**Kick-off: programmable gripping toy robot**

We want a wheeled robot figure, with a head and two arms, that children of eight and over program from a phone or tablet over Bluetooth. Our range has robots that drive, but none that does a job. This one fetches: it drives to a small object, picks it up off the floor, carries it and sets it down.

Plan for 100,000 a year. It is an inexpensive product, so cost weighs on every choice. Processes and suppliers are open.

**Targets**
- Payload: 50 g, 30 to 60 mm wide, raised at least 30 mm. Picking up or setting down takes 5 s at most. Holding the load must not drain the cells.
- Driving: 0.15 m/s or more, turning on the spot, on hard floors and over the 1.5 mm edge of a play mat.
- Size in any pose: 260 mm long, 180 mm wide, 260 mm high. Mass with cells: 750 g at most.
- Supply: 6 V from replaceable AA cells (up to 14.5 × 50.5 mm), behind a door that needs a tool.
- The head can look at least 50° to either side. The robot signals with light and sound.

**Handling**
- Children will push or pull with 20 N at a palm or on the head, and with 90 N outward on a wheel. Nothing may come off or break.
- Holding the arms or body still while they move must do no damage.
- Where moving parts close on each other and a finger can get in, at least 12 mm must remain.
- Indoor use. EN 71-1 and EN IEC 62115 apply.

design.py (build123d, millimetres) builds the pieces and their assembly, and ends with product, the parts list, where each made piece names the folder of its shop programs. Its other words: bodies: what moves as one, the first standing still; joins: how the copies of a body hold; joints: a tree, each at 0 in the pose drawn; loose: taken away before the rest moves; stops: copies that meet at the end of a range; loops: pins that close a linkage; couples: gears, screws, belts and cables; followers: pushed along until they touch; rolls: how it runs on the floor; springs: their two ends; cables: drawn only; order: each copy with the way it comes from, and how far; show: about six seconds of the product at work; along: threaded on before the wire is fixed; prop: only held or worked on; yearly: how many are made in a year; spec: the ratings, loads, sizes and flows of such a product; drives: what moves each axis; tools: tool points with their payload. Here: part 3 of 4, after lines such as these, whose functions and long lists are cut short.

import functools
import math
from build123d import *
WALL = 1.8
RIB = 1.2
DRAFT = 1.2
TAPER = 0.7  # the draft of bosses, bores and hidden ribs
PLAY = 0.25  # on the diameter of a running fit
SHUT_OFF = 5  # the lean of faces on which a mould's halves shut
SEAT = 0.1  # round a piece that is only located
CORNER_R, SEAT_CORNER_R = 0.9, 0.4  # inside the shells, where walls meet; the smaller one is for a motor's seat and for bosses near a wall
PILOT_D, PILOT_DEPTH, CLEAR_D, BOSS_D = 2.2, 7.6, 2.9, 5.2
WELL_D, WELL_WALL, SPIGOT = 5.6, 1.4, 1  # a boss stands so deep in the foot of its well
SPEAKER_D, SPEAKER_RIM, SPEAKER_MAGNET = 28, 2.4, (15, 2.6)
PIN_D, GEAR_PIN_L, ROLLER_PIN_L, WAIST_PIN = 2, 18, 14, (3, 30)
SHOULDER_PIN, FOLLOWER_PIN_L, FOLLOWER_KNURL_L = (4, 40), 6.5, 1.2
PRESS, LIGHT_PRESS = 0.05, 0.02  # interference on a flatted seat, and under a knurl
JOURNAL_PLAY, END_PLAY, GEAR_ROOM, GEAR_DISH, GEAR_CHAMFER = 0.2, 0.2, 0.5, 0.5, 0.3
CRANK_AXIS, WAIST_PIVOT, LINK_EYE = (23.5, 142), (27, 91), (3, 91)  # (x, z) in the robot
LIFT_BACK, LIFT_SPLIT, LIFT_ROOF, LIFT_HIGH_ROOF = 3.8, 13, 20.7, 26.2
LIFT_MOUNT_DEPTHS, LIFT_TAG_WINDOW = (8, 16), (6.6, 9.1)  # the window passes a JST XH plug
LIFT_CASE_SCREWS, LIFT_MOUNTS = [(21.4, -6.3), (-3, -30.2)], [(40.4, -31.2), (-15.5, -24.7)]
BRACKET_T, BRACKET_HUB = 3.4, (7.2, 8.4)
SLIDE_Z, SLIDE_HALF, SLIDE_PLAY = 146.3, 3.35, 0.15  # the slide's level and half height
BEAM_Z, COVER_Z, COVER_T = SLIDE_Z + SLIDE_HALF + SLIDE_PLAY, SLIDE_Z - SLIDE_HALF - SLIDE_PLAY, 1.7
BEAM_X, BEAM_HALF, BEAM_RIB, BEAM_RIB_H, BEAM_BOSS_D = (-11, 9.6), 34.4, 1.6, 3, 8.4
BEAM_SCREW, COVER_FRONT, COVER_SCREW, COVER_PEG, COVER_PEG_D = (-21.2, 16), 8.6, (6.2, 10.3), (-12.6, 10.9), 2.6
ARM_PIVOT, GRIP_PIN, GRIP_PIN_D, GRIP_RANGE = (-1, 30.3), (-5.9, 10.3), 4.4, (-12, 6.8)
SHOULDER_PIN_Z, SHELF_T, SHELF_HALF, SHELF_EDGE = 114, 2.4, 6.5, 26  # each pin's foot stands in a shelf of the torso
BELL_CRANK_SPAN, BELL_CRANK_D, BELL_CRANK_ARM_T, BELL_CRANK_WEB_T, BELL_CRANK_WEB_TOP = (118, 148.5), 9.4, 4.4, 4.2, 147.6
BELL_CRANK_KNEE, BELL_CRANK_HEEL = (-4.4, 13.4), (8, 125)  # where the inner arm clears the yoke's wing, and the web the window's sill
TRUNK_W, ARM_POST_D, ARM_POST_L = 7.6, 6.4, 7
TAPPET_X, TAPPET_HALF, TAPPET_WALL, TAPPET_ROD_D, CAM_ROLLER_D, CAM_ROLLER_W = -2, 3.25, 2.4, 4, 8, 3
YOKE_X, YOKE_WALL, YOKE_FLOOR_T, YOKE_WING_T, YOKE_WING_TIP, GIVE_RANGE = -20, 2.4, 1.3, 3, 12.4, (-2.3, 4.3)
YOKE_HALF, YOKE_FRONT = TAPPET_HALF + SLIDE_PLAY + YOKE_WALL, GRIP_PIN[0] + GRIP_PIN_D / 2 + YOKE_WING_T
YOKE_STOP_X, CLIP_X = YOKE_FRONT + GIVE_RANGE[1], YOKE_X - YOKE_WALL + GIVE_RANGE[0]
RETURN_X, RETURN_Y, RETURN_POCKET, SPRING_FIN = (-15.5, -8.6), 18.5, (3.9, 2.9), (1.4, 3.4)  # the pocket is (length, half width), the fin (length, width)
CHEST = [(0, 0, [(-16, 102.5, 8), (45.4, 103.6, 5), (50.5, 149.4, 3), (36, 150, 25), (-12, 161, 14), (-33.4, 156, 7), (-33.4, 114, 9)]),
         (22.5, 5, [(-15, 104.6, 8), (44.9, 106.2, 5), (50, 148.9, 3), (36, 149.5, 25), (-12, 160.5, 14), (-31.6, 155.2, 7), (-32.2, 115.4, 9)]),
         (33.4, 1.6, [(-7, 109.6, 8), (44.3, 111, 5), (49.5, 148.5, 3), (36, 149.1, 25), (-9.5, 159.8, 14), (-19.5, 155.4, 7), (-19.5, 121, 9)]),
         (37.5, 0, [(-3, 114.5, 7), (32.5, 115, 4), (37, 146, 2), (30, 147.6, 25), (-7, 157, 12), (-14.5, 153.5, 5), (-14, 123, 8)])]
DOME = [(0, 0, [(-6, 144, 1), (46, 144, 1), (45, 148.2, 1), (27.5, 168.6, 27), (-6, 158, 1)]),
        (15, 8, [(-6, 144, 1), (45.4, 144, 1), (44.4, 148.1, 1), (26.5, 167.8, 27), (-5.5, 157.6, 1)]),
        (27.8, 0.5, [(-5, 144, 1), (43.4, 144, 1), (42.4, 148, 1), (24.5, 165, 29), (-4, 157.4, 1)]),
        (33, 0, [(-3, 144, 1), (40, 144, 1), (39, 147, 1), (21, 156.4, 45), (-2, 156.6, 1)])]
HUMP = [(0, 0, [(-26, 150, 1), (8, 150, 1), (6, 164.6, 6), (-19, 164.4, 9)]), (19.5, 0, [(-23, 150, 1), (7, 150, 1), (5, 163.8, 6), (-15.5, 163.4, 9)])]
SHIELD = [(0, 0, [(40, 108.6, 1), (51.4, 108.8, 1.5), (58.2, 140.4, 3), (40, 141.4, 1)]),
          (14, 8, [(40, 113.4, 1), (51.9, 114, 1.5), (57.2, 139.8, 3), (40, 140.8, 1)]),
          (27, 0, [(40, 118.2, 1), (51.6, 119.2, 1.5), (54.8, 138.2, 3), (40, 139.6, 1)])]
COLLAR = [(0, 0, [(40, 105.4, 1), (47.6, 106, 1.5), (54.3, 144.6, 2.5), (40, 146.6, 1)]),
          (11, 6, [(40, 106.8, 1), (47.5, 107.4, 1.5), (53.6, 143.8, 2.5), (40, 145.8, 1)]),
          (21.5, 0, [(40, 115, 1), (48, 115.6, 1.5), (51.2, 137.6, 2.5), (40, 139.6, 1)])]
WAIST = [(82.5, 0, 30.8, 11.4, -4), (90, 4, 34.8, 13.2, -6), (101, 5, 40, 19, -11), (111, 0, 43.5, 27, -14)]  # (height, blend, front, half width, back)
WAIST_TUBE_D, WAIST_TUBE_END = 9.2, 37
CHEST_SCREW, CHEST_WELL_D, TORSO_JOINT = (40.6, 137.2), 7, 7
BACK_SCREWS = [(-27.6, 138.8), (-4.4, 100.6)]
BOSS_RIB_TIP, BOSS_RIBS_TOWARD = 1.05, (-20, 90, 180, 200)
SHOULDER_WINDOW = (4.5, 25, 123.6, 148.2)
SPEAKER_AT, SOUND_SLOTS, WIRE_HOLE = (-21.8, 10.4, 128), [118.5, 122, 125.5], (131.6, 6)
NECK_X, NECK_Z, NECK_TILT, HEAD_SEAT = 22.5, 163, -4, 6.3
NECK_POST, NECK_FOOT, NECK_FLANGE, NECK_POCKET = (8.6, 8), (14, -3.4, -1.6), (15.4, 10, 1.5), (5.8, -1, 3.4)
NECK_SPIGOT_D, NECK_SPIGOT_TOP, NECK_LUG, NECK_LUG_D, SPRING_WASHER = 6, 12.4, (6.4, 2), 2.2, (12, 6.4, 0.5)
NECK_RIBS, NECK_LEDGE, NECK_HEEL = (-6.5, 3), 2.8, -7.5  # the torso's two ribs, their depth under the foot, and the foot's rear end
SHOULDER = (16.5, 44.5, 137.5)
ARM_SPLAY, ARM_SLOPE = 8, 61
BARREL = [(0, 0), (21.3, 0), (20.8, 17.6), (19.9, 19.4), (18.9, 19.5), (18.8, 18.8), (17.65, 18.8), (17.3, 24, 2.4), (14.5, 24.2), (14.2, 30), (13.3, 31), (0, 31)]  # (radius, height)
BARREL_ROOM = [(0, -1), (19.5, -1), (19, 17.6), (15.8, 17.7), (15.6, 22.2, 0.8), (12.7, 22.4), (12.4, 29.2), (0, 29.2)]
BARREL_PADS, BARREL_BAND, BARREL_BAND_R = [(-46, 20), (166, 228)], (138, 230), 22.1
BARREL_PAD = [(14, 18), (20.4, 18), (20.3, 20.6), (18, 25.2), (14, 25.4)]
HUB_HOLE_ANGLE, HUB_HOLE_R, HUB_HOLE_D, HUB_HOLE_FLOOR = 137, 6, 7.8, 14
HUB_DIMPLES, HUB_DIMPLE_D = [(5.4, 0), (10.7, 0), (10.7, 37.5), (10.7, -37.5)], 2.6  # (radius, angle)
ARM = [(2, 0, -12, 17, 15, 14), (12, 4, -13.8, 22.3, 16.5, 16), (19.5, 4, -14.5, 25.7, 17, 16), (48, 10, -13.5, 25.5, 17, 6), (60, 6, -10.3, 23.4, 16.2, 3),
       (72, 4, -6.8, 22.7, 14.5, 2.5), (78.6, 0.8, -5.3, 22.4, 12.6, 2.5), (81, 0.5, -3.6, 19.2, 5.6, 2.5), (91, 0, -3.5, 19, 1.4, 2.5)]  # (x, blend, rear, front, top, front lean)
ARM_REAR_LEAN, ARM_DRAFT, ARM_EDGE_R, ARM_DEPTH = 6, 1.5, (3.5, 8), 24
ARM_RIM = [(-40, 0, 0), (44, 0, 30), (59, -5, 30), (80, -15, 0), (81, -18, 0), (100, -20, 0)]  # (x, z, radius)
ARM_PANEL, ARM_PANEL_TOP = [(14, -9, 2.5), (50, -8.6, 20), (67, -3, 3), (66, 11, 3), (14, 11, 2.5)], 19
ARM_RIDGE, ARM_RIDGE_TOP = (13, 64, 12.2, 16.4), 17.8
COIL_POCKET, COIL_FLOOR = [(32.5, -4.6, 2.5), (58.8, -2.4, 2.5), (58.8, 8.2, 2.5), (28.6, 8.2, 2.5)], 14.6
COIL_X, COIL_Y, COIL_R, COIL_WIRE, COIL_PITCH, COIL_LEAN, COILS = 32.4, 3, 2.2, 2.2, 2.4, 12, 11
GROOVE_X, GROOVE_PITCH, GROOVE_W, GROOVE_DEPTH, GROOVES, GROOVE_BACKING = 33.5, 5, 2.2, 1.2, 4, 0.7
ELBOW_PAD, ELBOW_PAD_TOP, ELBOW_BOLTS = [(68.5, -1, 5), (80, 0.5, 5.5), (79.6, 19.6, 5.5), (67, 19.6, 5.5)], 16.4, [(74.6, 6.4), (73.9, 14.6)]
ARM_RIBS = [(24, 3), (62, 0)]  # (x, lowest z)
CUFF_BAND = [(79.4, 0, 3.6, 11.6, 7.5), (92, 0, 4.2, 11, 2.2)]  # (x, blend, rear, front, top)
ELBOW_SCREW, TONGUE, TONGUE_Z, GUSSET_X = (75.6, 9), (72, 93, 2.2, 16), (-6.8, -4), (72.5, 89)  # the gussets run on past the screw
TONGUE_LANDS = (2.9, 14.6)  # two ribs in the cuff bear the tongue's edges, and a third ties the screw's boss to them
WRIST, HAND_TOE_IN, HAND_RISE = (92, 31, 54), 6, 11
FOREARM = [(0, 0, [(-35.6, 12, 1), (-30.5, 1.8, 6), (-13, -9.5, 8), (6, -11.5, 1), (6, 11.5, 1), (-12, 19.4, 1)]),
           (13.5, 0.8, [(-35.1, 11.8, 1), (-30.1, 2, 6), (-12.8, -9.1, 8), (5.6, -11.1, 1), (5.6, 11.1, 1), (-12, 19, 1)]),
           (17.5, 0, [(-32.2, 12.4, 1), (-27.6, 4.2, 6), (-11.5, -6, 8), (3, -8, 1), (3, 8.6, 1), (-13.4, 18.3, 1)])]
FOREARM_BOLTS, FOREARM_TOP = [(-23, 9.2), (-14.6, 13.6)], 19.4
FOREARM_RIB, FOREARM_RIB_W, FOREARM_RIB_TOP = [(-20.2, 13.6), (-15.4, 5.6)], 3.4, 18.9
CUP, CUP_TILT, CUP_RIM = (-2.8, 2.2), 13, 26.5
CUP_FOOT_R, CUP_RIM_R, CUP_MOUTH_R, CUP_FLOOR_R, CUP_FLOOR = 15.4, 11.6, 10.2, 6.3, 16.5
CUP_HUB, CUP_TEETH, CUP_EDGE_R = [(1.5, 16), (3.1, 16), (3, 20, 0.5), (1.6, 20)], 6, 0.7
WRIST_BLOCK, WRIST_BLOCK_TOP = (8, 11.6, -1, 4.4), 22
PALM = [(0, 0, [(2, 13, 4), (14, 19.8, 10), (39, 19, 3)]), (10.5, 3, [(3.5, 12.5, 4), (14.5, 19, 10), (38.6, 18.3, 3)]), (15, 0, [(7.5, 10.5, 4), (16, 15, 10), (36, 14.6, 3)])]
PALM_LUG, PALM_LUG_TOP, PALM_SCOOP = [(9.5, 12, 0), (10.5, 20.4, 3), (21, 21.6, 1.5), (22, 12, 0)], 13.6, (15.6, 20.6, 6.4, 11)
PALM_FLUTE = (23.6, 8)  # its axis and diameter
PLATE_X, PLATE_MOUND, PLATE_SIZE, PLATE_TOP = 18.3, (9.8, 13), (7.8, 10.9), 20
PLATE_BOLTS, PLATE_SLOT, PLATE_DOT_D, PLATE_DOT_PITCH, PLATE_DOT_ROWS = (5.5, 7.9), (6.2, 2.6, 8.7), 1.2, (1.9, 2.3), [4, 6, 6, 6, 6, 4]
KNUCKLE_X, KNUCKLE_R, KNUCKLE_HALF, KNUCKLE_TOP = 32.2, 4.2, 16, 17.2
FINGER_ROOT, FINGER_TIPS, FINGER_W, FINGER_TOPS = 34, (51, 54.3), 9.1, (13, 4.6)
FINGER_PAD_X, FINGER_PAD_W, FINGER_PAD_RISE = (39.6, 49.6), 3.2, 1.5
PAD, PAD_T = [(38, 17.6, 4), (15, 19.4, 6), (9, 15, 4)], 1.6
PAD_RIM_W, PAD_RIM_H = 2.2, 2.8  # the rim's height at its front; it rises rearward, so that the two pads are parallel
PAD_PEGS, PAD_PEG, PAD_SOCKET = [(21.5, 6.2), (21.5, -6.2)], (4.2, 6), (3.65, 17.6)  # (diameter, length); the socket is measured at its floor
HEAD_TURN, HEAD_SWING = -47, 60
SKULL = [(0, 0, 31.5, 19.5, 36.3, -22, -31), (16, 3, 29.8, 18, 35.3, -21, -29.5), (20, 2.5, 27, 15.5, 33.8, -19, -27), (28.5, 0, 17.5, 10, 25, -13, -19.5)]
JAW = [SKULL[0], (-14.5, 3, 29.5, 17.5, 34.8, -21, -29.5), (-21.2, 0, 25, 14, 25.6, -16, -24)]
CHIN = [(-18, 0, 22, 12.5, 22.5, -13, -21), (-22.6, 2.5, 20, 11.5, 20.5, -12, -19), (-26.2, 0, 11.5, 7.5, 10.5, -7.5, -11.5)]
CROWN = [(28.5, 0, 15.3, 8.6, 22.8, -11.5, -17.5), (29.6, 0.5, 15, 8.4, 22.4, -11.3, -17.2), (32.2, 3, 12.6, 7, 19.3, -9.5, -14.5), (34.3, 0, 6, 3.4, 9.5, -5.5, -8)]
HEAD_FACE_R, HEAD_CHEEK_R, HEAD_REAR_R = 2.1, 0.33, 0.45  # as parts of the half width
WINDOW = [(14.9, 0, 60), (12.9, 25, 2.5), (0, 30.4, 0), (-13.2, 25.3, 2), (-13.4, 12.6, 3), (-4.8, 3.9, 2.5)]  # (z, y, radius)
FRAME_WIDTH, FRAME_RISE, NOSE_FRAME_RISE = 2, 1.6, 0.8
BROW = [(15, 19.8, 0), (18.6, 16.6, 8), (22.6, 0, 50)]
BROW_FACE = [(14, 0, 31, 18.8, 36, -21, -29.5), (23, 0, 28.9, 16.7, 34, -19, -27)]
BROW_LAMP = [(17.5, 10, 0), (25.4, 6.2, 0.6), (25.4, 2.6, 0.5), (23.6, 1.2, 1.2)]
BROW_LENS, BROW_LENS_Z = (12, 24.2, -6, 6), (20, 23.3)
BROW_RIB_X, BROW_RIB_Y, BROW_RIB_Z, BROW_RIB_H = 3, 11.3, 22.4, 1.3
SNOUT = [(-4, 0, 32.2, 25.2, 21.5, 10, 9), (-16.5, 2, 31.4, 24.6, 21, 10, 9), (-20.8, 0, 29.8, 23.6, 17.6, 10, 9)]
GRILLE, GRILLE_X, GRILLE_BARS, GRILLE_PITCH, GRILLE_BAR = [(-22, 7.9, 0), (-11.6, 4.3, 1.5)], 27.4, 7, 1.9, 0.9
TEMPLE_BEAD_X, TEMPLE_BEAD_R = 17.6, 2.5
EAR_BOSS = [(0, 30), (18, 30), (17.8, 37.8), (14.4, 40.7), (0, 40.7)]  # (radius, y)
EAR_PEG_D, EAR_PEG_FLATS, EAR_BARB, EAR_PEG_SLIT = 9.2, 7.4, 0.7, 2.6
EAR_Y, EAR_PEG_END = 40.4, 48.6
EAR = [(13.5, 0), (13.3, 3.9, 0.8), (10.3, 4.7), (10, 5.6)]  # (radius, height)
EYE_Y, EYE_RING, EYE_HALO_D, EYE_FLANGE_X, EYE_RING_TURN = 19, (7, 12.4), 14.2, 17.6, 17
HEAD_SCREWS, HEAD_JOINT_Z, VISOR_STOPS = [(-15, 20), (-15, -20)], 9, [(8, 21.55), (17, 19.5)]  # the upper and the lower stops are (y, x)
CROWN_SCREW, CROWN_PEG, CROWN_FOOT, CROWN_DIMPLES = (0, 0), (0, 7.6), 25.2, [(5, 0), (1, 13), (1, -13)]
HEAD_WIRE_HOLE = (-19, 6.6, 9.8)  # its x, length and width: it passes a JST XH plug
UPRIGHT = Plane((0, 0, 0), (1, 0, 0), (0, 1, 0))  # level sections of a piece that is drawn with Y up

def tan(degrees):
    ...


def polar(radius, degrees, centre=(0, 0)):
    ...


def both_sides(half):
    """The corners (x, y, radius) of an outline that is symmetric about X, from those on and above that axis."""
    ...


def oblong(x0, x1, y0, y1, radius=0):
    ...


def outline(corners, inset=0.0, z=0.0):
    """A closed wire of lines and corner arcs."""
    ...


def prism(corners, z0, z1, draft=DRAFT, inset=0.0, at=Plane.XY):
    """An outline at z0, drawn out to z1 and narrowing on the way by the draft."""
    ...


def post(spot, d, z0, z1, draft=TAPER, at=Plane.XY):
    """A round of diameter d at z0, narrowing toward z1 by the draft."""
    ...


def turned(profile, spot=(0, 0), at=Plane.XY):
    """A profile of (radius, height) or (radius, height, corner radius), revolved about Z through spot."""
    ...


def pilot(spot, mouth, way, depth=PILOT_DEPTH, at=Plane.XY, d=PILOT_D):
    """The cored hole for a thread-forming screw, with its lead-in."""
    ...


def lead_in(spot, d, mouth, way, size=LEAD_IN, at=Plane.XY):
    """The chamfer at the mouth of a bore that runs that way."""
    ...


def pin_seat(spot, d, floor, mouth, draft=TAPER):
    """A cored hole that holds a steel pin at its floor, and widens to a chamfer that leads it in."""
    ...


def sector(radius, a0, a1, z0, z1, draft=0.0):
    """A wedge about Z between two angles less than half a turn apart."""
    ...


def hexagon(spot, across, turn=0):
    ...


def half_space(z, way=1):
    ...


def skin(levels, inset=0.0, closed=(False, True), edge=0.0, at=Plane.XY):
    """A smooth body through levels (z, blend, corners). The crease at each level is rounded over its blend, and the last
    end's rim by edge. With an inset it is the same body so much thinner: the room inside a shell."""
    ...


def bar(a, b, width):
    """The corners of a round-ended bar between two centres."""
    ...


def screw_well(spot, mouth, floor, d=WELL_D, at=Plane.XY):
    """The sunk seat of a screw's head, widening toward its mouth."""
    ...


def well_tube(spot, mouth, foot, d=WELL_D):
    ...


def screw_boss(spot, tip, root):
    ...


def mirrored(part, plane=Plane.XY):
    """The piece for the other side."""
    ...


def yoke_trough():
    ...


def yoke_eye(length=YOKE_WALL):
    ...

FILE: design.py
def make_yoke():
    """A trough for the grip spring, with a wing that draws each bell crank's tip back."""
    low, top = SLIDE_Z - SLIDE_HALF, SLIDE_Z + SLIDE_HALF
    with BuildPart() as yoke:
        add([prism(oblong(YOKE_X - YOKE_WALL, YOKE_FRONT, -YOKE_HALF, YOKE_HALF), low, z, 0.5) for z in (COVER_Z - YOKE_FLOOR_T, top)])
        add(prism(oblong(YOKE_FRONT - YOKE_WING_T, YOKE_FRONT, -YOKE_WING_TIP, YOKE_WING_TIP, 0.6), low, top, 0.5))
        add([yoke_trough(), yoke_eye()], mode=Mode.SUBTRACT)
    return yoke.part


def both_hands(spot):
    return [(spot[0], side * spot[1]) for side in (-1, 1)]


def cover_half():
    return RETURN_Y + RETURN_POCKET[1] + BEAM_RIB


def roller_notch(z0, z1):
    half = CAM_ROLLER_W / 2 + PLAY
    return prism(oblong(YOKE_STOP_X + RIB, 20, -half, half), z0, z1, 0)


def make_shoulder_beam():
    """It holds both shoulder pins. Its walls guide yoke and tappet, seat the return springs, and stop the arms both ways."""
    (x0, x1), top, back, (pocket_l, pocket_half) = BEAM_X, BEAM_Z + WALL, RETURN_X[0] - BEAM_RIB, RETURN_POCKET
    guide, cheek, pin_top = YOKE_HALF + SLIDE_PLAY, TAPPET_HALF + SLIDE_PLAY, SHOULDER_PIN_Z + SHOULDER_PIN[1]
    walls = [(back, RETURN_X[0], guide, cover_half()), (back, GRIP_PIN[0] - 1.2, guide, guide + BEAM_RIB), (back, COVER_PEG[0], COVER_PEG[1] - 0.7, COVER_PEG[1] + 0.7),
             *[(back, RETURN_X[0] + pocket_l, RETURN_Y + way * pocket_half, RETURN_Y + way * (pocket_half + BEAM_RIB)) for way in (1, -1)],
             (YOKE_STOP_X, COVER_FRONT, cheek, cheek + BEAM_RIB), (YOKE_STOP_X, YOKE_STOP_X + BEAM_RIB, cheek, COVER_SCREW[1])]
    with BuildPart() as beam:
        add(prism(both_sides([(x1, BEAM_HALF, 1), (x0, BEAM_HALF, 1), (x0, cover_half() + 4, 2), (back, cover_half(), 0)]), BEAM_Z, top, 0))
        add(prism(bar(BEAM_SCREW, (back + 2, BEAM_SCREW[1]), BEAM_BOSS_D), BEAM_Z, top, 0))
        add([prism(oblong(x - BEAM_RIB / 2, x + BEAM_RIB / 2, -half, half), top, top + BEAM_RIB_H, TAPER) for x, half in ((ARM_PIVOT[0], ARM_PIVOT[1]), (x0 - 2, cover_half()))])
        add([prism(oblong(xa, xb, side * ya, side * yb), BEAM_Z, COVER_Z, 0.5) for xa, xb, ya, yb in walls for side in (1, -1)])
        add([post(spot, BOSS_D, BEAM_Z, COVER_Z, 0.5) for spot in both_hands(COVER_SCREW)])
        add([post(spot, COVER_PEG_D, BEAM_Z, COVER_Z - COVER_T, 0.5) for spot in both_hands(COVER_PEG)])
        for spot in both_hands(ARM_PIVOT):
            foot = BELL_CRANK_SPAN[1] + SEAT
            add([post(spot, BEAM_BOSS_D - 0.4, BEAM_Z, foot, 0), post(spot, BEAM_BOSS_D - 0.4, top, pin_top + 1, 8)])
            add([post(spot, SHOULDER_PIN[0] - LIGHT_PRESS, foot, pin_top, 0), lead_in(spot, SHOULDER_PIN[0], foot, 1)], mode=Mode.SUBTRACT)
        add([pilot(spot, COVER_Z, 1) for spot in both_hands(COVER_SCREW)] + [post(BEAM_SCREW, CLEAR_D, BEAM_Z, top, 0), roller_notch(BEAM_Z, top)], mode=Mode.SUBTRACT)
    return beam.part


def cover_trough(grow=0.0):
    half, floor = YOKE_HALF + SLIDE_PLAY + grow, COVER_Z - YOKE_FLOOR_T - SLIDE_PLAY - grow
    return prism(oblong(RETURN_X[0] - 4, YOKE_STOP_X + SEAT + min(grow, RIB - SEAT), -half, half), floor, COVER_Z, 0)


def make_beam_cover():
    """It closes the cassette from below, and bears yoke, tappet and return springs."""
    plan, under = oblong(RETURN_X[0] - 0.6, COVER_FRONT, -cover_half(), cover_half(), 1), COVER_Z - COVER_T
    with BuildPart() as cover:
        add(prism(plan, COVER_Z, under, 0))
        add(cover_trough(BEAM_RIB) & prism(plan, COVER_Z, under - 5, 0))
        add([cover_trough(), roller_notch(under - 5, COVER_Z)], mode=Mode.SUBTRACT)
        add([post(spot, CLEAR_D, COVER_Z, under, 0) for spot in both_hands(COVER_SCREW)], mode=Mode.SUBTRACT)
        add([solid for spot in both_hands(COVER_PEG) for solid in (post(spot, COVER_PEG_D, COVER_Z, under, 0), lead_in(spot, COVER_PEG_D, COVER_Z, -1))], mode=Mode.SUBTRACT)
    return cover.part

def bell_crank_place(side=-1):
    """A bell crank is drawn about its pivot, with X forward along its web."""
    return Pos(ARM_PIVOT[0], side * ARM_PIVOT[1]) * Rot(0, 0, side * ARM_SPLAY)


def bell_crank_posts():
    """The tips of the two posts that the arm is screwed to: along the web, up, and outward."""
    web = (bell_crank_place() * Plane.XZ.location).inverse()
    return [(web * arm_place() * Pos(*spot, HUB_HOLE_FLOOR - WALL)).position for spot in hub_holes()]


def bell_crank_arm():
    """The inner arm with its round tip, and the fin that stands in the end of the return spring."""
    (px, py), (tx, ty), (kx, ky), seat_x, (fin_l, fin_w) = ARM_PIVOT, GRIP_PIN, BELL_CRANK_KNEE, RETURN_X[1], SPRING_FIN
    hub, top, half = BELL_CRANK_D / 2 - 0.3, BELL_CRANK_SPAN[1], RETURN_POCKET[1]
    plan = [(tx + 1.8, ty, 0), (kx, ky, 2), (*polar(hub, -25, ARM_PIVOT), 0), (*polar(hub, 165, ARM_PIVOT), 0), (seat_x, RETURN_Y + half, 1), (seat_x, RETURN_Y - half, 1), (tx - 1.8, ty, 0)]
    with BuildPart() as arm:
        add([prism([(x, -y, r) for x, y, r in plan], BELL_CRANK_WEB_TOP, z, 0.5) for z in (top, top - BELL_CRANK_ARM_T)])
        add([post((tx, -ty), GRIP_PIN_D, BELL_CRANK_WEB_TOP, z, 0.5) for z in (top, COVER_Z + 0.3)])
        add(prism(oblong(seat_x - fin_l, seat_x + 0.5, -RETURN_Y - fin_w / 2, -RETURN_Y + fin_w / 2, 0.4), BELL_CRANK_WEB_TOP, 2 * SLIDE_Z - BELL_CRANK_WEB_TOP, 0))
    return bell_crank_place().inverse() * arm.part


def make_right_bell_crank():
    """A long hub on the shoulder pin, a deep web, and a closed trunk whose two posts stand in the arm's sockets."""
    (low, top), posts, half, web_top = BELL_CRANK_SPAN, bell_crank_posts(), BELL_CRANK_WEB_T / 2, BELL_CRANK_WEB_TOP
    upper, lower = sorted([(p.X, p.Y) for p in posts], key=lambda p: -p[1])
    tip, middle, r = posts[0].Z, ((upper[0] + lower[0]) / 2, (upper[1] + lower[1]) / 2), TRUNK_W / 2 + 0.4
    side_view = [(0, web_top, 0), (upper[0] + r, web_top, 0), (upper[0] + r - 0.1, upper[1] - 1, 3), (lower[0] + r - 0.8, lower[1] - r - 0.5, r), (*BELL_CRANK_HEEL, 4), (3, low, 0), (0, low, 0)]
    with BuildPart() as crank:
        add([post((0, 0), BELL_CRANK_D, web_top, z, 0.6) for z in (top, low)])
        add(bell_crank_arm())
        add(prism(side_view, -half, half, 0, at=Plane.XZ) & prism(oblong(-4, 40, -half, half), web_top, low, 0.6))
        add(prism(bar(upper, lower, TRUNK_W), tip - ARM_POST_L - END_PLAY, 0, -0.6, at=Plane.XZ))
        add([post(spot, ARM_POST_D, tip, tip - ARM_POST_L - 1, -TAPER, Plane.XZ) for spot in (upper, lower)])
        add([pilot(spot, tip, -1, tip - half, Plane.XZ) for spot in (upper, lower)] + [post(middle, 4.2, tip - ARM_POST_L, half, TAPER, Plane.XZ)], mode=Mode.SUBTRACT)
        add([pin_seat((0, 0), SHOULDER_PIN[0] + 0.15, (low + top) / 2, end, 0.55) for end in (top, low)], mode=Mode.SUBTRACT)
    return crank.part


def make_left_bell_crank():
    return mirrored(make_right_bell_crank(), Plane.XZ)


def neck_place():
    return Pos(NECK_X, 0, NECK_Z) * Rot(0, NECK_TILT, 0)


@functools.cache
def torso_form(inset=0.0):
    """The outside of a torso shell, or with an inset its inside."""
    waist = [(z, blend, both_sides([(front + 0.4, 0, 40), (front - 1, half, 4), ((front + back) / 2, half + 0.6, 40), (back + 1, half, 5), (back - 0.4, 0, 40)]))
             for z, blend, front, half, back in WAIST]
    with BuildPart() as form:
        add(skin(waist, inset, (False, False), at=UPRIGHT) - half_space(0, -1))
        add(skin(CHEST, inset, edge=2))
        add(skin(DOME, inset))
        add(skin(HUMP, inset, edge=4))
        add(skin(SHIELD, inset, edge=2.6))
        add(skin(COLLAR, inset))
    return form.part


def neck_socket():
    """Two ribs under the roof, and the notch in them for the neck's post and foot."""
    at, depth = Plane((NECK_X, NECK_Z, 0), (*polar(1, -NECK_TILT), 0)), NECK_POST[1] / 2
    ribs = [prism(oblong(x - RIB / 2, x + RIB / 2, NECK_FOOT[1] - NECK_LEDGE, 3, SEAT_CORNER_R), -1, 34, -TAPER, at=at) for x in NECK_RIBS]
    notch = prism(oblong(-depth, depth, NECK_FOOT[1], 4), NECK_POST[0] / 2 + SEAT, 0, -0.6, -SEAT / 2, at)
    return ribs, notch + prism(oblong(NECK_HEEL, depth, *NECK_FOOT[1:]), NECK_FOOT[0] / 2 + SEAT, 0, -0.6, -SEAT / 2, at)


def torso_openings():
    """What the cavity's steel opens in both shells."""
    x0, x1, z0, z1 = SHOULDER_WINDOW
    return [prism(oblong(x0, x1, z0, z1, 3), 34, 40, -1), post(WAIST_PIVOT, WAIST_TUBE_D - 3.6, WAIST_TUBE_END, WAIST_PIN[1] / 2 + WALL)]


def back_openings():
    """The sound slots and the hole for the leads, open to the seam."""
    back = CHEST[0][2][-1][0]
    slots = [prism(oblong(back - 2, back + 4.6, z - 0.9, z + 0.9), 0, 15, 0.8) for z in SOUND_SLOTS]
    return slots + [post((WIRE_HOLE[0], 0), WIRE_HOLE[1], back - 2, back + 4.6, 0, Plane.YZ)]


def beam_clips():
    """Two jaws for the end of the shoulder beam, each tied to the roof and to the side wall."""
    (x0, x1), low, top = BEAM_X, BEAM_Z - BEAM_RIB, BEAM_Z + WALL
    clips = []
    for x, way, jaw in ((x0, -1, 3), (x1, 1, 1.8)):
        clips += [oblong(x - way * jaw, x + way * BEAM_RIB, low, top + BEAM_RIB), oblong(x, x + way * BEAM_RIB, low, 165), oblong(x, x + way * 8, BEAM_Z, top)]
    return [prism(clip, 38, 29, 0.6) for clip in clips]


def pin_shelf():
    """It stands on two ribs, and bears the bell crank and the foot of the shoulder pin. Its slot is open to the seam."""
    (x, y), top, r = ARM_PIVOT, BELL_CRANK_SPAN[0] - SEAT, (SHOULDER_PIN[0] + SEAT) / 2
    plates = [oblong(x - SHELF_HALF, x + SHELF_HALF, top - SHELF_T, top), *[oblong(x + way * (SHELF_HALF - BEAM_RIB), x + way * SHELF_HALF, 104, top - 1) for way in (1, -1)]]
    half = [(r, -y - r, r), (r + 0.05, -SHELF_EDGE - 1, 0), (r + 1, 0.1 - SHELF_EDGE, 0)]
    slot = [*[(x + u, v, radius) for u, v, radius in half], *[(x - u, v, radius) for u, v, radius in reversed(half)]]
    return [prism(plate, 38, SHELF_EDGE, 0.6) for plate in plates], prism(slot, top - SHELF_T - 0.5, top + 0.5, 0, at=UPRIGHT)


def less_bosses(room, bosses):
    """The room inside a shell, less bosses and ribs that stand on its curved wall, with a fillet round the root of each."""
    for boss in bosses:
        wall, side = room.shell(), boss.shell()
        room -= boss
        root = [edge for edge in room.edges() if all(p.Z > WALL and side.distance_to(p) < 0.01 and wall.distance_to(p) < 0.01 for p in (edge @ 0.2, edge @ 0.8))]
        room = room.fillet(SEAT_CORNER_R, root)
    return room


def torso_shell(bosses, inside):
    """What the two shells share, with these filleted bosses and other features added inside."""
    (ribs, notch), (shelf, slot), beam_end = neck_socket(), pin_shelf(), oblong(*BEAM_X, BEAM_Z, BEAM_Z + WALL)
    with BuildPart() as shell:
        add(torso_form())
        add(post(WAIST_PIVOT, WAIST_TUBE_D, 11, WAIST_TUBE_END))
        bearing = post(WAIST_PIVOT, BRACKET_HUB[0], BRACKET_HUB[1] + END_PLAY, 16, -TAPER)
        add(less_bosses(torso_form(WALL), [*ribs, bearing, *bosses]).cut(*beam_clips(), *shelf, *inside), mode=Mode.SUBTRACT)
        add([prism(beam_end, BEAM_HALF + SEAT, 28, -0.6, -0.02), prism(beam_end, 28.9, 30.4, 25, -0.6), slot], mode=Mode.SUBTRACT)
        add([notch, pin_seat(WAIST_PIVOT, WAIST_PIN[0], WAIST_PIN[1] / 2 + SEAT, BRACKET_HUB[1] + END_PLAY)], mode=Mode.SUBTRACT)
        add(torso_openings() + back_openings(), mode=Mode.SUBTRACT)
    return shell.part


def torso_screws():
    return [(CHEST_SCREW, CHEST_WELL_D), *[(spot, WELL_D) for spot in BACK_SCREWS]]


def torso_wells():
    return [screw_well(spot, 40, TORSO_JOINT + WALL, d) for spot, d in torso_screws()]


def boss_ribs(start):
    """They tie each long boss to the nearest walls, so that the two shells can't shear at the seam."""
    spots = [CHEST_SCREW, CHEST_SCREW, *BACK_SCREWS]
    return [prism(oblong(BOSS_D / 2 - 0.6, 20, -BOSS_RIB_TIP / 2, BOSS_RIB_TIP / 2), start, 40, -0.6, at=Plane((*spot, 0), (*polar(1, toward), 0)))
            for spot, toward in zip(spots, BOSS_RIBS_TOWARD)]


def speaker_cradle():
    """A pocket, open to the seam, in which the speaker's rim slides between two crush ribs."""
    (x, y, z), r = SPEAKER_AT, SPEAKER_D / 2
    slot = oblong(x, x + SPEAKER_RIM, z - r, z + r)
    with BuildPart() as cradle:
        add(prism(slot, y - 3.4, 36, -TAPER, -0.3 - RIB))
        add(prism(slot, y - 3.4, 36, TAPER, -0.3), mode=Mode.SUBTRACT)
        add(prism(oblong(x - 0.5, x + SPEAKER_RIM + 0.5, z - 0.7, z + 0.7), y + r + SEAT, 36, -TAPER))
        add([post((x + SPEAKER_RIM / 2, z + way * (r + 0.48)), 1, y - 1, 36, -0.5) for way in (1, -1)])
        add(prism([(z - r + 2.2, 0, 0), (z + r - 2.2, 0, 0), (z + r - 2.8, y + r - 2, 10), (z - r + 2.8, y + r - 2, 10)], x - 4, x + 8, 0, at=Plane.YZ), mode=Mode.SUBTRACT)
    return cradle.part


def make_right_torso():
    tubes = [well_tube(spot, 40, TORSO_JOINT - SPIGOT, d) for spot, d in torso_screws()]
    with BuildPart() as shell:
        add(torso_shell(tubes[:2], [speaker_cradle(), tubes[2], *boss_ribs(TORSO_JOINT)]))
        add(torso_wells(), mode=Mode.SUBTRACT)
        for spot, _ in torso_screws():
            add([post(spot, CLEAR_D, TORSO_JOINT, TORSO_JOINT + WALL, 0), post(spot, BOSS_D + 2 * SEAT, TORSO_JOINT, TORSO_JOINT - SPIGOT, -15)], mode=Mode.SUBTRACT)
    return shell.part


def lift_mounts():
    return [(CRANK_AXIS[0] - x, CRANK_AXIS[1] + y) for x, y in LIFT_MOUNTS]


def torso_cores():
    """These take the lump out of the left shell's long bosses."""
    return [post(spot, 2.6, PILOT_DEPTH - TORSO_JOINT + 1.4, 40, -TAPER) for spot, _ in torso_screws()]


def left_torso_outward():
    bosses = [screw_boss(spot, -TORSO_JOINT, 40) for spot, _ in torso_screws()]
    with BuildPart() as shell:
        add(torso_shell([bosses[0], bosses[2], *[screw_boss(spot, LIFT_SPLIT + WALL, 40) for spot in lift_mounts()]], [bosses[1], *boss_ribs(0.5)]))
        add([boss & half_space(1, -1) for boss in bosses])
        add([pilot(spot, -TORSO_JOINT, 1) for spot, _ in torso_screws()] + torso_cores(), mode=Mode.SUBTRACT)
        add([pilot(spot, LIFT_SPLIT + WALL, 1, depth) for spot, depth in zip(lift_mounts(), LIFT_MOUNT_DEPTHS)], mode=Mode.SUBTRACT)
    return shell.part


def make_left_torso():
    return mirrored(left_torso_outward())


def neck_pilot():
    return pilot((0, 0), NECK_SPIGOT_TOP, -1, 7.8, UPRIGHT)


def make_neck():
    half, depth, (flange_w, flange_l, flange_t), (pocket_w, low, high) = NECK_POST[0] / 2, NECK_POST[1] / 2, NECK_FLANGE, NECK_POCKET
    with BuildPart() as neck:
        for way, foot_end in ((1, depth), (-1, NECK_HEEL)):
            add(prism(oblong(-half, half, NECK_FOOT[1], HEAD_SEAT - 0.5), 0, way * depth, TAPER))
            add(prism(oblong(-NECK_FOOT[0] / 2, NECK_FOOT[0] / 2, *NECK_FOOT[1:]), 0, foot_end, TAPER))
            add(prism(oblong(-flange_w / 2, flange_w / 2, HEAD_SEAT - flange_t, HEAD_SEAT), 0, way * flange_l / 2, TAPER))
            add(prism(oblong(0.4 - flange_w / 2, flange_w / 2 - 0.4, HEAD_SEAT - flange_t - 2, HEAD_SEAT - 1), 0, way * 1.5, 0))
            add(prism(oblong(-pocket_w / 2, pocket_w / 2, low, high, 0.5), way * depth, way * 0.9), mode=Mode.SUBTRACT)
        add(post((0, 0), NECK_SPIGOT_D, HEAD_SEAT - 0.5, NECK_SPIGOT_TOP, 0, UPRIGHT))
        add(prism(bar(NECK_LUG, (NECK_LUG[0], -NECK_LUG[1]), NECK_LUG_D), HEAD_SEAT - 0.5, HEAD_SEAT + 1.6, 0, at=UPRIGHT))
        add(neck_pilot(), mode=Mode.SUBTRACT)
    return neck.part


def arm_place(side=-1):
    """Where the right (-1) or left (1) upper arm sits; the left one is drawn mirrored about its XY plane."""
    return Pos(SHOULDER[0], side * SHOULDER[1], SHOULDER[2]) * Rot(0, 0, side * ARM_SPLAY) * Rot(90, 0, 0) * Rot(0, 0, -ARM_SLOPE)


def hand_place(side=-1):
    return Pos(WRIST[0], side * WRIST[1], WRIST[2]) * Rot(0, 0, -side * HAND_TOE_IN) * Rot(90, 0, 0) * Rot(0, 0, HAND_RISE)


@functools.cache
def arm_skin(inset=0.0):
    flare = ARM_DEPTH * tan(ARM_DRAFT)
    levels = [(x, blend, [(rear - flare, -ARM_DEPTH, 1), (front + flare, -ARM_DEPTH, 1), (front, min(top - 11, 2), 14),
                          (front - 11 * tan(lean), top, ARM_EDGE_R[x < 80]), (rear + top * tan(ARM_REAR_LEAN), top, ARM_EDGE_R[0])]) for x, blend, rear, front, top, lean in ARM]
    return skin(levels, inset, (False, False), at=Plane.YZ)


def below_arm_rim(lift=0.0):
    return prism([*[(x, z + lift, r) for x, z, r in ARM_RIM], (100, -60, 0), (-40, -60, 0)], -60, 60, 0, at=Plane.XZ)


def beyond_cuff():
    """The cuff ends against the forearm."""
    (x0, y0, _), *_, (x1, y1, _) = FOREARM[0][2]
    face = Plane((x0, y0, 0), (x1 - x0, y1 - y0, 0), (y1 - y0, x0 - x1, 0))
    return arm_in_hand().inverse() * prism(oblong(-20, 45, -20, 40), -SEAT / 2, 20, 0, at=face)


def hub_holes():
    return [polar(HUB_HOLE_R, HUB_HOLE_ANGLE + turn) for turn in (0, 180)]


def hub_wells():
    r, top = HUB_HOLE_D / 2, BARREL[-1][1]
    return [turned([(0, HUB_HOLE_FLOOR), (r - 0.5, HUB_HOLE_FLOOR), (r, top - 0.7), (r + 0.8, top + 0.1), (0, top + 0.1)], spot) for spot in hub_holes()]


def coil_pocket(grow=0.0):
    return prism(COIL_POCKET, ARM_PANEL_TOP + 1, COIL_FLOOR - grow, 12, -grow)


def imitation_spring():
    with BuildPart() as coil:
        add(post((COIL_Y, COIL_FLOOR), 2 * COIL_R + 0.9, COIL_X - 3, COIL_X + COILS * COIL_PITCH, 0, Plane.YZ))
        add([Solid.make_torus(COIL_R, COIL_WIRE / 2, Plane((COIL_X + k * COIL_PITCH, COIL_Y, COIL_FLOOR), (0, 0, -1), (*polar(1, COIL_LEAN), 0))) for k in range(COILS)])
        add(half_space(COIL_FLOOR - 0.4, -1), mode=Mode.SUBTRACT)
    return coil.part


@functools.cache
def arm_room(inset=WALL):
    """The hollow of the upper arm."""
    with BuildPart() as room:
        fluted = prism(oblong(GROOVE_X - GROOVE_PITCH / 2, GROOVE_X + (GROOVES - 0.5) * GROOVE_PITCH, -30, 40), 20, -ARM_DEPTH + 1, inset=(WALL - inset) / 3)
        add(arm_skin(inset) - (fluted - arm_skin(inset + GROOVE_BACKING)))
        add(turned([(p[0] and p[0] + WALL - inset, p[1] + WALL - inset, *p[2:]) for p in BARREL_ROOM]))
        add(prism(oblong(69, 77, 2, 17, 3.6), 5, ELBOW_PAD_TOP - inset, 2, inset - WALL + 0.2))
        add(coil_pocket(inset), mode=Mode.SUBTRACT)
    return room.part


def arm_grooves():
    """Four flutes in the front wall and three in the rear, drawn along the pull."""
    stations = [(x, rear, front) for x, _, rear, front, *_ in ARM]
    (x0, r0, f0), (x1, r1, f1) = stations[2:4]
    flutes = []
    for k in range(GROOVES):
        x = GROOVE_X + k * GROOVE_PITCH
        rear, front = (a + (b - a) * (x - x0) / (x1 - x0) for a, b in ((r0, r1), (f0, f1)))
        flutes.append(skin([(z, blend, oblong(x - GROOVE_W / 2 - flare, x + GROOVE_W / 2 + flare, front - GROOVE_DEPTH - lean, front + 4, 0.7))
                            for z, blend, flare, lean in ((-5, 0, 0, -0.1), (5, 3, 0.1, 0.3), (18, 0, 0.25, 1.8))]))
        if k:
            floor = rear + GROOVE_DEPTH + 0.5
            flutes.append(skin([(z, 0, oblong(x - GROOVE_W / 2 - flare, x + GROOVE_W / 2 + flare, rear - 4, floor + lean, 0.7)) for z, flare, lean in ((-5, 0, 0), (18, 0.25, 0.7))]))
    return flutes


def tongue_seat():
    """The ribs on which the screw clamps the forearm's tongue. They take the moment when a hand is prised open or pushed in."""
    (x0, x1, *_), x, half = TONGUE, ELBOW_SCREW[0], RIB / 2
    ribs = [*[oblong(x0, x1, y - half, y + half) for y in TONGUE_LANDS], oblong(x - half, x + half, *TONGUE_LANDS)]
    return [prism(rib, TONGUE_Z[1], ELBOW_PAD_TOP, -TAPER) for rib in ribs]


@functools.cache
def make_right_arm():
    (x0, x1, y0, y1), mouth = ARM_RIDGE, HUB_HOLE_FLOOR - WALL - ARM_POST_L
    with BuildPart() as arm:
        add(arm_skin())
        add(turned(BARREL))
        add([turned(BARREL_PAD) & sector(40, a0, a1, 16, 27, 3) for a0, a1 in BARREL_PADS])
        add(post((0, 0), 2 * BARREL_BAND_R, 0, 17.2, 1.5) & sector(40, *BARREL_BAND, -1, 18, DRAFT))
        add(skin([(13, 0, ARM_PANEL), (ARM_PANEL_TOP, 0, [(x + math.copysign(0.4, 40 - x), y - math.copysign(0.4, y), r) for x, y, r in ARM_PANEL])], edge=1.6))
        add(skin([(14, 0, oblong(x0, x1, y0 - 0.4, y1 + 0.8, 2)), (ARM_RIDGE_TOP, 0, oblong(x0 + 1, x1 - 3, y0, y1, 2))], edge=1.5))
        add(skin([(5, 0, ELBOW_PAD), (ELBOW_PAD_TOP, 0, [(x + math.copysign(0.7, 74 - x), y + math.copysign(0.7, 9 - y), r) for x, y, r in ELBOW_PAD])], edge=1.5))
        add([prism(hexagon(spot, 4.4, 20), ELBOW_PAD_TOP - 0.5, ELBOW_PAD_TOP + 1.1, 5) for spot in ELBOW_BOLTS])
        add(skin([(x, blend, [(rear, top - 2.6, 0.3), (front, top - 2.6, 0.3), (front - 0.3, top, 0.6), (rear + 0.3, top, 0.6)]) for x, blend, rear, front, top in CUFF_BAND], at=Plane.YZ))
        add(coil_pocket(), mode=Mode.SUBTRACT)
        add(imitation_spring())
        add(arm_room(), mode=Mode.SUBTRACT)
        add(post((COIL_Y, COIL_FLOOR - WALL), 3.6, COIL_X, COIL_X + (COILS - 1) * COIL_PITCH, 0, Plane.YZ), mode=Mode.SUBTRACT)
        inside = [prism(oblong(x - RIB / 2, x + RIB / 2, -20, 30), low, 18, -TAPER) for x, low in ARM_RIBS]
        inside += [post(spot, HUB_HOLE_D + 2.4, mouth, 31, -0.6) for spot in hub_holes()] + [prism(bar(*hub_holes(), 3), mouth, 31, -0.6)]
        inside += [screw_boss(ELBOW_SCREW, TONGUE_Z[1], ELBOW_PAD_TOP), *tongue_seat()]
        add([feature & arm_room(WALL / 2) for feature in inside])
        for spot in hub_holes():
            add([post(spot, CLEAR_D, HUB_HOLE_FLOOR - WALL, HUB_HOLE_FLOOR, 0), pin_seat(spot, ARM_POST_D + SEAT, HUB_HOLE_FLOOR - WALL, mouth)], mode=Mode.SUBTRACT)
        dimples = [polar(r, HUB_HOLE_ANGLE + quarter + a) for r, a in HUB_DIMPLES for quarter in (90, 270)]
        add([post(spot, HUB_DIMPLE_D, BARREL[-1][1], BARREL[-1][1] - 0.5, 8) for spot in dimples], mode=Mode.SUBTRACT)
        add(hub_wells() + [pilot(ELBOW_SCREW, TONGUE_Z[1], 1, 18.4)], mode=Mode.SUBTRACT)
        add(arm_grooves(), mode=Mode.SUBTRACT)
        add([below_arm_rim(), beyond_cuff()], mode=Mode.SUBTRACT)
    return arm.part


def make_left_arm():
    return mirrored(make_right_arm())


def arm_in_hand():
    """The upper arm's frame, seen from the hand's."""
    return hand_place().inverse() * arm_place()


def finger_roof(inset=0.0):
    (high, low), tip = FINGER_TOPS, FINGER_TIPS[1]
    side_view = [(FINGER_ROOT - 5, -4, 0), (tip + 4, -4, 0), (tip + 4, low - 2.4, 0), (FINGER_ROOT + 9, high - 1.8, 25), (FINGER_ROOT - 5, high + 0.6, 0)]
    return prism(side_view, -30, 30, 0, inset, Plane.XZ)


def fingers():
    """Tip, lower edge and upper edge of each."""
    return [(FINGER_TIPS[k in (1, 2)], (k - 2) * FINGER_W, (k - 1) * FINGER_W) for k in range(4)]


def cup_hollow(grow=0.0):
    return turned([(0, CUP_FLOOR - grow), (CUP_FLOOR_R + 0.8 * grow, CUP_FLOOR - grow, 1 + grow), (CUP_MOUTH_R + grow, CUP_RIM + 4), (0, CUP_RIM + 4)], CUP)


@functools.cache
def hand_form(inset=0.0):
    """The outside of the forearm and hand, or with an inset its inside."""
    rim = Pos(*CUP, CUP_RIM) * Rot(0, CUP_TILT, 0) * half_space(0) if not inset else half_space(CUP_FLOOR + 4 - inset)
    (mound_x, mound_y), between = PLATE_MOUND, 0.7 * inset - 0.3
    with BuildPart() as form:
        add(skin(FOREARM, inset, edge=0.6))
        add(skin([(z, blend, both_sides(half)) for z, blend, half in PALM], inset, edge=2))
        add(turned([(0, 0), (CUP_FOOT_R - inset, 0), (CUP_RIM_R - inset, CUP_RIM + 4), (0, CUP_RIM + 4)], CUP) - rim)
        add(prism(oblong(PLATE_X - mound_x, PLATE_X + mound_x, -mound_y, mound_y, 4.5), 12, PLATE_TOP - 1.3 - inset * 0.5, 7, inset))
        add([prism([(x, side * y, r) for x, y, r in PALM_LUG], 0, PALM_LUG_TOP - inset * 2.4, 2, inset) - post((PALM_SCOOP[0], side * PALM_FLUTE[0]), PALM_FLUTE[1] + 2 * inset, 0, 15, -2)
             for side in (1, -1)])
        for k, (tip, y0, y1) in enumerate(fingers()):
            low, high = y0 + (inset if k == 0 else between), y1 - (inset if k == 3 else between)
            add(prism(oblong(FINGER_ROOT, tip - inset, low, high, 0.8), 0, 15, 1) & finger_roof(inset + 0.5 * (k in (0, 3))))
        add(cup_hollow(inset), mode=Mode.SUBTRACT)
        if not inset:
            fillet([edge for edge in form.edges() if edge.bounding_box().min.Z > PLATE_TOP + 2], CUP_EDGE_R)
    return form.part


@functools.cache
def make_right_hand():
    (plate_x, plate_y), (slot_l, slot_w, slot_y), (scoop_x, scoop_y, scoop_d, scoop_z) = PLATE_SIZE, PLATE_SLOT, PALM_SCOOP
    under, top = TONGUE_Z
    hole = (arm_in_hand() * Pos(*ELBOW_SCREW, (under + top) / 2)).position
    with BuildPart() as hand:
        add(hand_form())
        add(tongue_plan() & tongue_side())
        add(prism(oblong(PLATE_X - plate_x, PLATE_X + plate_x, -plate_y, plate_y, 2.6), PLATE_TOP - 2, PLATE_TOP, 3))
        add(prism(oblong(*WRIST_BLOCK, 0.6), 12, WRIST_BLOCK_TOP, 2))
        add(skin([(z, 0, bar(*FOREARM_RIB, width)) for z, width in ((FOREARM[-1][0] - 1.2, FOREARM_RIB_W + 0.6), (FOREARM_RIB_TOP, FOREARM_RIB_W))], edge=1.1))
        add([prism(hexagon(spot, 4.2), FOREARM[1][0], FOREARM_TOP, 3) for spot in FOREARM_BOLTS])
        add([prism(hexagon((PLATE_X + i * PLATE_BOLTS[0], j * PLATE_BOLTS[1]), 3.8, 15), PLATE_TOP - 0.5, PLATE_TOP + 1, 5) for i in (1, -1) for j in (1, -1)])
        add(turned(CUP_HUB, CUP))
        add([Pos(*CUP) * Rot(0, 0, 20 + k * 360 / CUP_TEETH) * prism([(2.4, -1.2, 0), (5, -0.7, 0), (5, 0.7, 0), (2.4, 1.2, 0)], CUP_FLOOR - 0.5, CUP_FLOOR + 1.6, 4)
             for k in range(CUP_TEETH)])
        ridge = [(KNUCKLE_X + x, y, r) for x, y, r in both_sides([(KNUCKLE_R + 0.4, 0, 60), (KNUCKLE_R - 1.2, KNUCKLE_HALF, 3), (1.2 - KNUCKLE_R, KNUCKLE_HALF, 3),
                                                                  (-KNUCKLE_R - 0.4, 0, 60)])]
        add(skin([(12, 0, ridge), (KNUCKLE_TOP, 0, [(x + math.copysign(0.5, KNUCKLE_X - x), y * 0.9, r - 0.5) for x, y, r in ridge])], edge=2.3))
        arch = finger_roof(-FINGER_PAD_RISE) & prism([(FINGER_PAD_X[0] - 3, 0, 0), (FINGER_PAD_X[1] + 2.6, 0, 0), (FINGER_PAD_X[1] - 3, 12.2, 7),
                                                      (FINGER_PAD_X[0] - 3, 12.4, 0)], -30, 30, 0, at=Plane.XZ)
        add([prism(oblong(*FINGER_PAD_X, (y0 + y1 - FINGER_PAD_W) / 2, (y0 + y1 + FINGER_PAD_W) / 2, 0.5), 5, 15, 1) & arch for _, y0, y1 in fingers()])
        add([hand_form(WALL), tongue_plan(1.5, 2.4) & arm_in_hand() * half_space(under, -1)], mode=Mode.SUBTRACT)
        add([post(spot, PAD_PEG[0] + 2, 0, PLATE_TOP - 1.5, -TAPER) for spot in PAD_PEGS])
        add([pin_seat(spot, *PAD_SOCKET, 0, 0.55) for spot in PAD_PEGS], mode=Mode.SUBTRACT)
        creases = [prism([(y - 0.6, 16, 0), (y + 0.6, 16, 0), (y + 0.35, 0, 0), (y - 0.35, 0, 0)], PALM[0][2][-1][0] - 0.6, FINGER_TIPS[1] + 1, 0, at=Plane.YZ)
                   for _, y, _ in fingers()[1:]]
        add([crease - finger_roof(0.9) for crease in creases], mode=Mode.SUBTRACT)
        add([post((scoop_x, side * scoop_y), scoop_d, PALM_LUG_TOP + 1, scoop_z, 20) for side in (1, -1)], mode=Mode.SUBTRACT)
        add([prism(oblong(PLATE_X - slot_l / 2, PLATE_X + slot_l / 2, side * slot_y - slot_w / 2, side * slot_y + slot_w / 2, 1.25), PLATE_TOP, PLATE_TOP - 1, 5)
             for side in (1, -1)], mode=Mode.SUBTRACT)
        dots = [(PLATE_X + (i - (count - 1) / 2) * PLATE_DOT_PITCH[0], (j - (len(PLATE_DOT_ROWS) - 1) / 2) * PLATE_DOT_PITCH[1]) for j, count in enumerate(PLATE_DOT_ROWS)
                for i in range(count)]
        add([post(spot, PLATE_DOT_D, PLATE_TOP, PLATE_TOP - 0.9, 3) for spot in dots], mode=Mode.SUBTRACT)
        add(post((hole.X, hole.Y), CLEAR_D + 0.5, hole.Z - 4, hole.Z + 4, 0), mode=Mode.SUBTRACT)
    return hand.part


def tongue_outline(longer=0.0):
    x0, x1, y0, y1 = TONGUE
    corners = [(arm_in_hand() * Pos(x, y, TONGUE_Z[1])).position for x, y, _ in oblong(x0 - longer, x1 + longer, y0, y1)]
    return [(p.X, p.Y, 2) for p in corners]


def tongue_plan(inset=0.0, longer=0.0):
    """The strap that plugs into the upper arm's cuff, drawn along the hand's pull."""
    return prism(tongue_outline(longer), 0, 24, 0.6, inset)


def tongue_side():
    """The strap with its gussets, seen from the side."""
    (under, top), tip, root = TONGUE_Z, TONGUE[0] - 5, TONGUE[1] + 5
    profile = [(tip, top, 0), (tip, under, 0), (GUSSET_X[0], under, 0), (GUSSET_X[1], -22, 0), (root, -22, 0), (root, top, 0)]
    return arm_in_hand() * prism(profile, -30, 30, 0, at=Plane.XZ)

def make_left_hand():
    return mirrored(make_right_hand())


def pad_face():
    """The plane of the pad's rim, with Z into the hand."""
    return Pos(PAD[0][0], 0, -PAD_RIM_H) * Rot(0, -HAND_TOE_IN, 0)


def make_palm_pad():
    """Its raised rim cradles a round load, and touches a flat one above and below, so that it doesn't swivel. It fits either hand."""
    plan, (d, length) = both_sides(PAD), PAD_PEG
    with BuildPart() as pad:
        add(prism(plan, 0, -8, 2))
        add([pad_face() * half_space(0, -1), prism(plan, -PAD_T, -8, -2, PAD_RIM_W + 0.3)], mode=Mode.SUBTRACT)
        add([turned([(0, 0), (d / 2, 0), (d / 2, length - 0.6), (d / 2 - 0.6, length), (0, length)], spot) for spot in PAD_PEGS])
    return pad.part


def pad_place(side):
    return hand_place(side) * Rot(90 + 90 * side, 0, 0)


def head_place():
    return neck_place() * Rot(0, 0, HEAD_TURN) * Pos(0, 0, HEAD_SEAT - CHIN[-1][0])


def head_levels(rows):
    return [(z, blend, both_sides([(nose, 0, HEAD_FACE_R * half), (cheek, half, HEAD_CHEEK_R * half), (corner, half, HEAD_REAR_R * half), (back, 0, HEAD_FACE_R * half)]))
            for z, blend, nose, cheek, half, corner, back in rows]


def face_prism(half, x0=5, x1=40, inset=0.0, draft=0.0):
    """A symmetric outline on the face, given as (z, y, radius), drawn out along X."""
    return prism([(y, z, r) for z, y, r in both_sides(half)], x0, x1, draft, inset, Plane.YZ)


def ear_plane(side):
    """Z points out of the head's side, Y up."""
    return Plane((0, 0, 0), (-side, 0, 0), (0, side, 0))


@functools.cache
def head_skin(way, inset=0.0):
    return skin(head_levels(SKULL if way > 0 else JAW), inset, edge=1.2 + max(inset, 0))


@functools.cache
def head_form(way, inset=0.0):
    """The outside of the upper (1) or lower (-1) shell, or with an inset its inside."""
    with BuildPart() as form:
        add([turned([(max(r - inset, 0), y - inset * (y > EAR_BOSS[0][1])) for r, y in EAR_BOSS], at=ear_plane(side)) for side in (1, -1)])
        add(prism(oblong(-30, 30, SEAT - EAR_Y, EAR_Y - SEAT), 0, way * 20, 0.8, inset), mode=Mode.INTERSECT)
        add(head_skin(way, inset))
        if way < 0:
            add(skin(head_levels(CHIN), inset))
    return form.part


def head_trim(way):
    """What both shells carry at the seam: their half of the goggle frame, the temple beads and the split ear pegs."""
    r, barb = EAR_PEG_D / 2, EAR_Y + EAR[-1][1] + SEAT
    with BuildPart() as trim:
        for side in (1, -1):
            add(turned([(0, EAR_Y - 1), (r, EAR_Y - 1), (r, barb), (r + EAR_BARB, barb + 0.05), (r + EAR_BARB, barb + 0.9), (r - 0.8, EAR_PEG_END), (0, EAR_PEG_END - 0.1)],
                       at=ear_plane(side)))
        add([half_space(way * EAR_PEG_SLIT / 2, -way), prism(oblong(EAR_PEG_FLATS / 2, 9, -60, 60), 0, way * 9, -1),
             prism(oblong(-9, -EAR_PEG_FLATS / 2, -60, 60), 0, way * 9, -1)], mode=Mode.SUBTRACT)
        for side in (1, -1):
            bead = turned([(0, 29), (TEMPLE_BEAD_R, 29), (TEMPLE_BEAD_R, 37.4, 1.6), (0, 37.5)], (-side * TEMPLE_BEAD_X, 0), ear_plane(side))
            add(bead - half_space(0, -way))
        add(head_skin(way, -FRAME_RISE) & face_prism(WINDOW, inset=-FRAME_WIDTH))
    return trim.part


def visor_stops(way):
    """Ribs that stand behind the visor's lip; the lower ones go on up behind the lamps' flanges."""
    y, x = VISOR_STOPS[way < 0]
    steps = [(x, 12.5)] + [(EYE_FLANGE_X - SEAT, 0.8)] * (way < 0)
    return [prism(oblong(x - 5, front, side * y - RIB / 2, side * y + RIB / 2), way * z, way * 30, -TAPER) for front, z in steps for side in (1, -1)]


def crown_seat():
    return post(CROWN_SCREW, BOSS_D + 2 * SEAT, CROWN_FOOT, SKULL[-1][0], -1)


def brow_rib():
    """A ledge that stands on the sloping forehead."""
    low, high = SKULL[2:]
    plan = [a + (b - a) * (BROW_RIB_Z - low[0]) / (high[0] - low[0]) for a, b in zip(low[2:], high[2:])]
    return skin(head_levels([(BROW_RIB_Z - 1, 0, *plan), (BROW_RIB_Z + BROW_RIB_H, 0, *[v * 0.99 for v in plan])]), edge=0.6)


def make_head_top():
    top = SKULL[-1][0]
    with BuildPart() as shell:
        add(head_form(1))
        add(head_trim(1))
        add(skin(head_levels(BROW_FACE)) & face_prism(BROW))
        add(prism(both_sides([(24.6, 0, 20), (23.2, 11, 1), (12, 11, 0)]), 17, 26, 14) & face_prism(BROW_LAMP))
        add(prism(oblong(*BROW_LENS, 1.5), *BROW_LENS_Z, 8))
        add([brow_rib() & prism(oblong(BROW_RIB_X, 40, side * BROW_RIB_Y, side * 40), 20, 26, 4) for side in (1, -1)])
        add([head_form(1, WALL), prism(oblong(17, 21.6, -4.8, 4.8, 1), 15, 21.6, 3)], mode=Mode.SUBTRACT)
        add(face_prism(WINDOW, 12), mode=Mode.SUBTRACT)
        inside = [*[screw_boss(spot, HEAD_JOINT_Z, top) for spot in HEAD_SCREWS], post(CROWN_SCREW, BOSS_D + 3.2, CROWN_FOOT - WALL, top, -1), *visor_stops(1)]
        add([feature & head_skin(1, WALL / 2) for feature in inside])
        add([pilot(spot, HEAD_JOINT_Z, 1, 15.5) for spot in HEAD_SCREWS], mode=Mode.SUBTRACT)
        add([crown_seat(), post(CROWN_SCREW, CLEAR_D, CROWN_FOOT - WALL, CROWN_FOOT, 0), post(CROWN_PEG, 2.6 + 2 * SEAT, top - WALL, top, 0)], mode=Mode.SUBTRACT)
    return shell.part


def head_wells():
    return [screw_well(spot, CHIN[-1][0], HEAD_JOINT_Z - WALL) for spot in HEAD_SCREWS]


def head_wire_hole():
    x, length, width = HEAD_WIRE_HOLE
    return prism(oblong(x - length / 2, x + length / 2, -width / 2, width / 2, 1.2), -16, CHIN[-1][0], -SHUT_OFF)


def grille_room(forward=0.0, top=-10):
    """What lies ahead of the grille's floor, which leans back toward the chin."""
    return prism(oblong(GRILLE_X + forward, 45, -9, 9), top, -24, -8)


def make_head_bottom():
    floor, bearing_top = CHIN[-1][0], CHIN[-1][0] + NECK_SPIGOT_TOP - HEAD_SEAT - SPRING_WASHER[2]
    lug_r, reach, deep = math.hypot(*NECK_LUG), HEAD_SWING + math.degrees(math.atan2(NECK_LUG[1], NECK_LUG[0])), (floor - 1, floor + WALL + 0.5)
    section = Plane.XZ * Face(outline(oblong(NECK_LUG[0] - 1.3, lug_r + 1.3, *deep)))
    lug_way = [Rot(0, 0, 90 - reach) * Solid.revolve(section, 2 * reach, Axis.Z), *[post(polar(lug_r, 90 + way * reach), NECK_LUG_D + 0.05, *deep, 0) for way in (1, -1)]]
    with BuildPart() as shell:
        add(head_form(-1))
        add(head_trim(-1))
        add(skin(head_levels(SNOUT), edge=0.5))
        add(skin(head_levels(SNOUT), -NOSE_FRAME_RISE, (False, False)) & face_prism(WINDOW, 18, inset=-FRAME_WIDTH))
        add([head_form(-1, WALL), skin(head_levels(SNOUT), 3) - grille_room(-WALL, -9)], mode=Mode.SUBTRACT)
        add(face_prism(WINDOW, 12), mode=Mode.SUBTRACT)
        bars = [prism(oblong(GRILLE_X - 3, 40, y - GRILLE_BAR / 2 - 0.1, y + GRILLE_BAR / 2 + 0.1), -10, -19.6, TAPER) - grille_room(GRILLE_BAR) for k in range(GRILLE_BARS)
                for y in [(k - (GRILLE_BARS - 1) / 2) * GRILLE_PITCH]]
        add((face_prism(GRILLE) & grille_room()).cut(*bars), mode=Mode.SUBTRACT)
        tubes = [well_tube(spot, floor, HEAD_JOINT_Z + SPIGOT) for spot in HEAD_SCREWS]
        add([feature & head_form(-1, WALL / 2) for feature in [*tubes, *visor_stops(-1)]] + [tube & half_space(-1) for tube in tubes])
        add(post((0, 0), SPRING_WASHER[0] + 0.6, floor + 0.5, bearing_top))
        add(post((0, 0), 2 * lug_r + 5.4, floor + 0.5, deep[1] + 1.3))
        add(post((0, 0), NECK_SPIGOT_D + PLAY - 0.05, floor, bearing_top, -TAPER), mode=Mode.SUBTRACT)
        add([*head_wells(), head_wire_hole(), *lug_way], mode=Mode.SUBTRACT)
        for spot in HEAD_SCREWS:
            add([post(spot, CLEAR_D, HEAD_JOINT_Z - WALL, HEAD_JOINT_Z, 0), post(spot, BOSS_D + 2 * SEAT, HEAD_JOINT_Z, HEAD_JOINT_Z + SPIGOT, -15)], mode=Mode.SUBTRACT)
    return shell.part


def crown_form(inset=0.0):
    return skin(head_levels(CROWN), inset, edge=1.5)
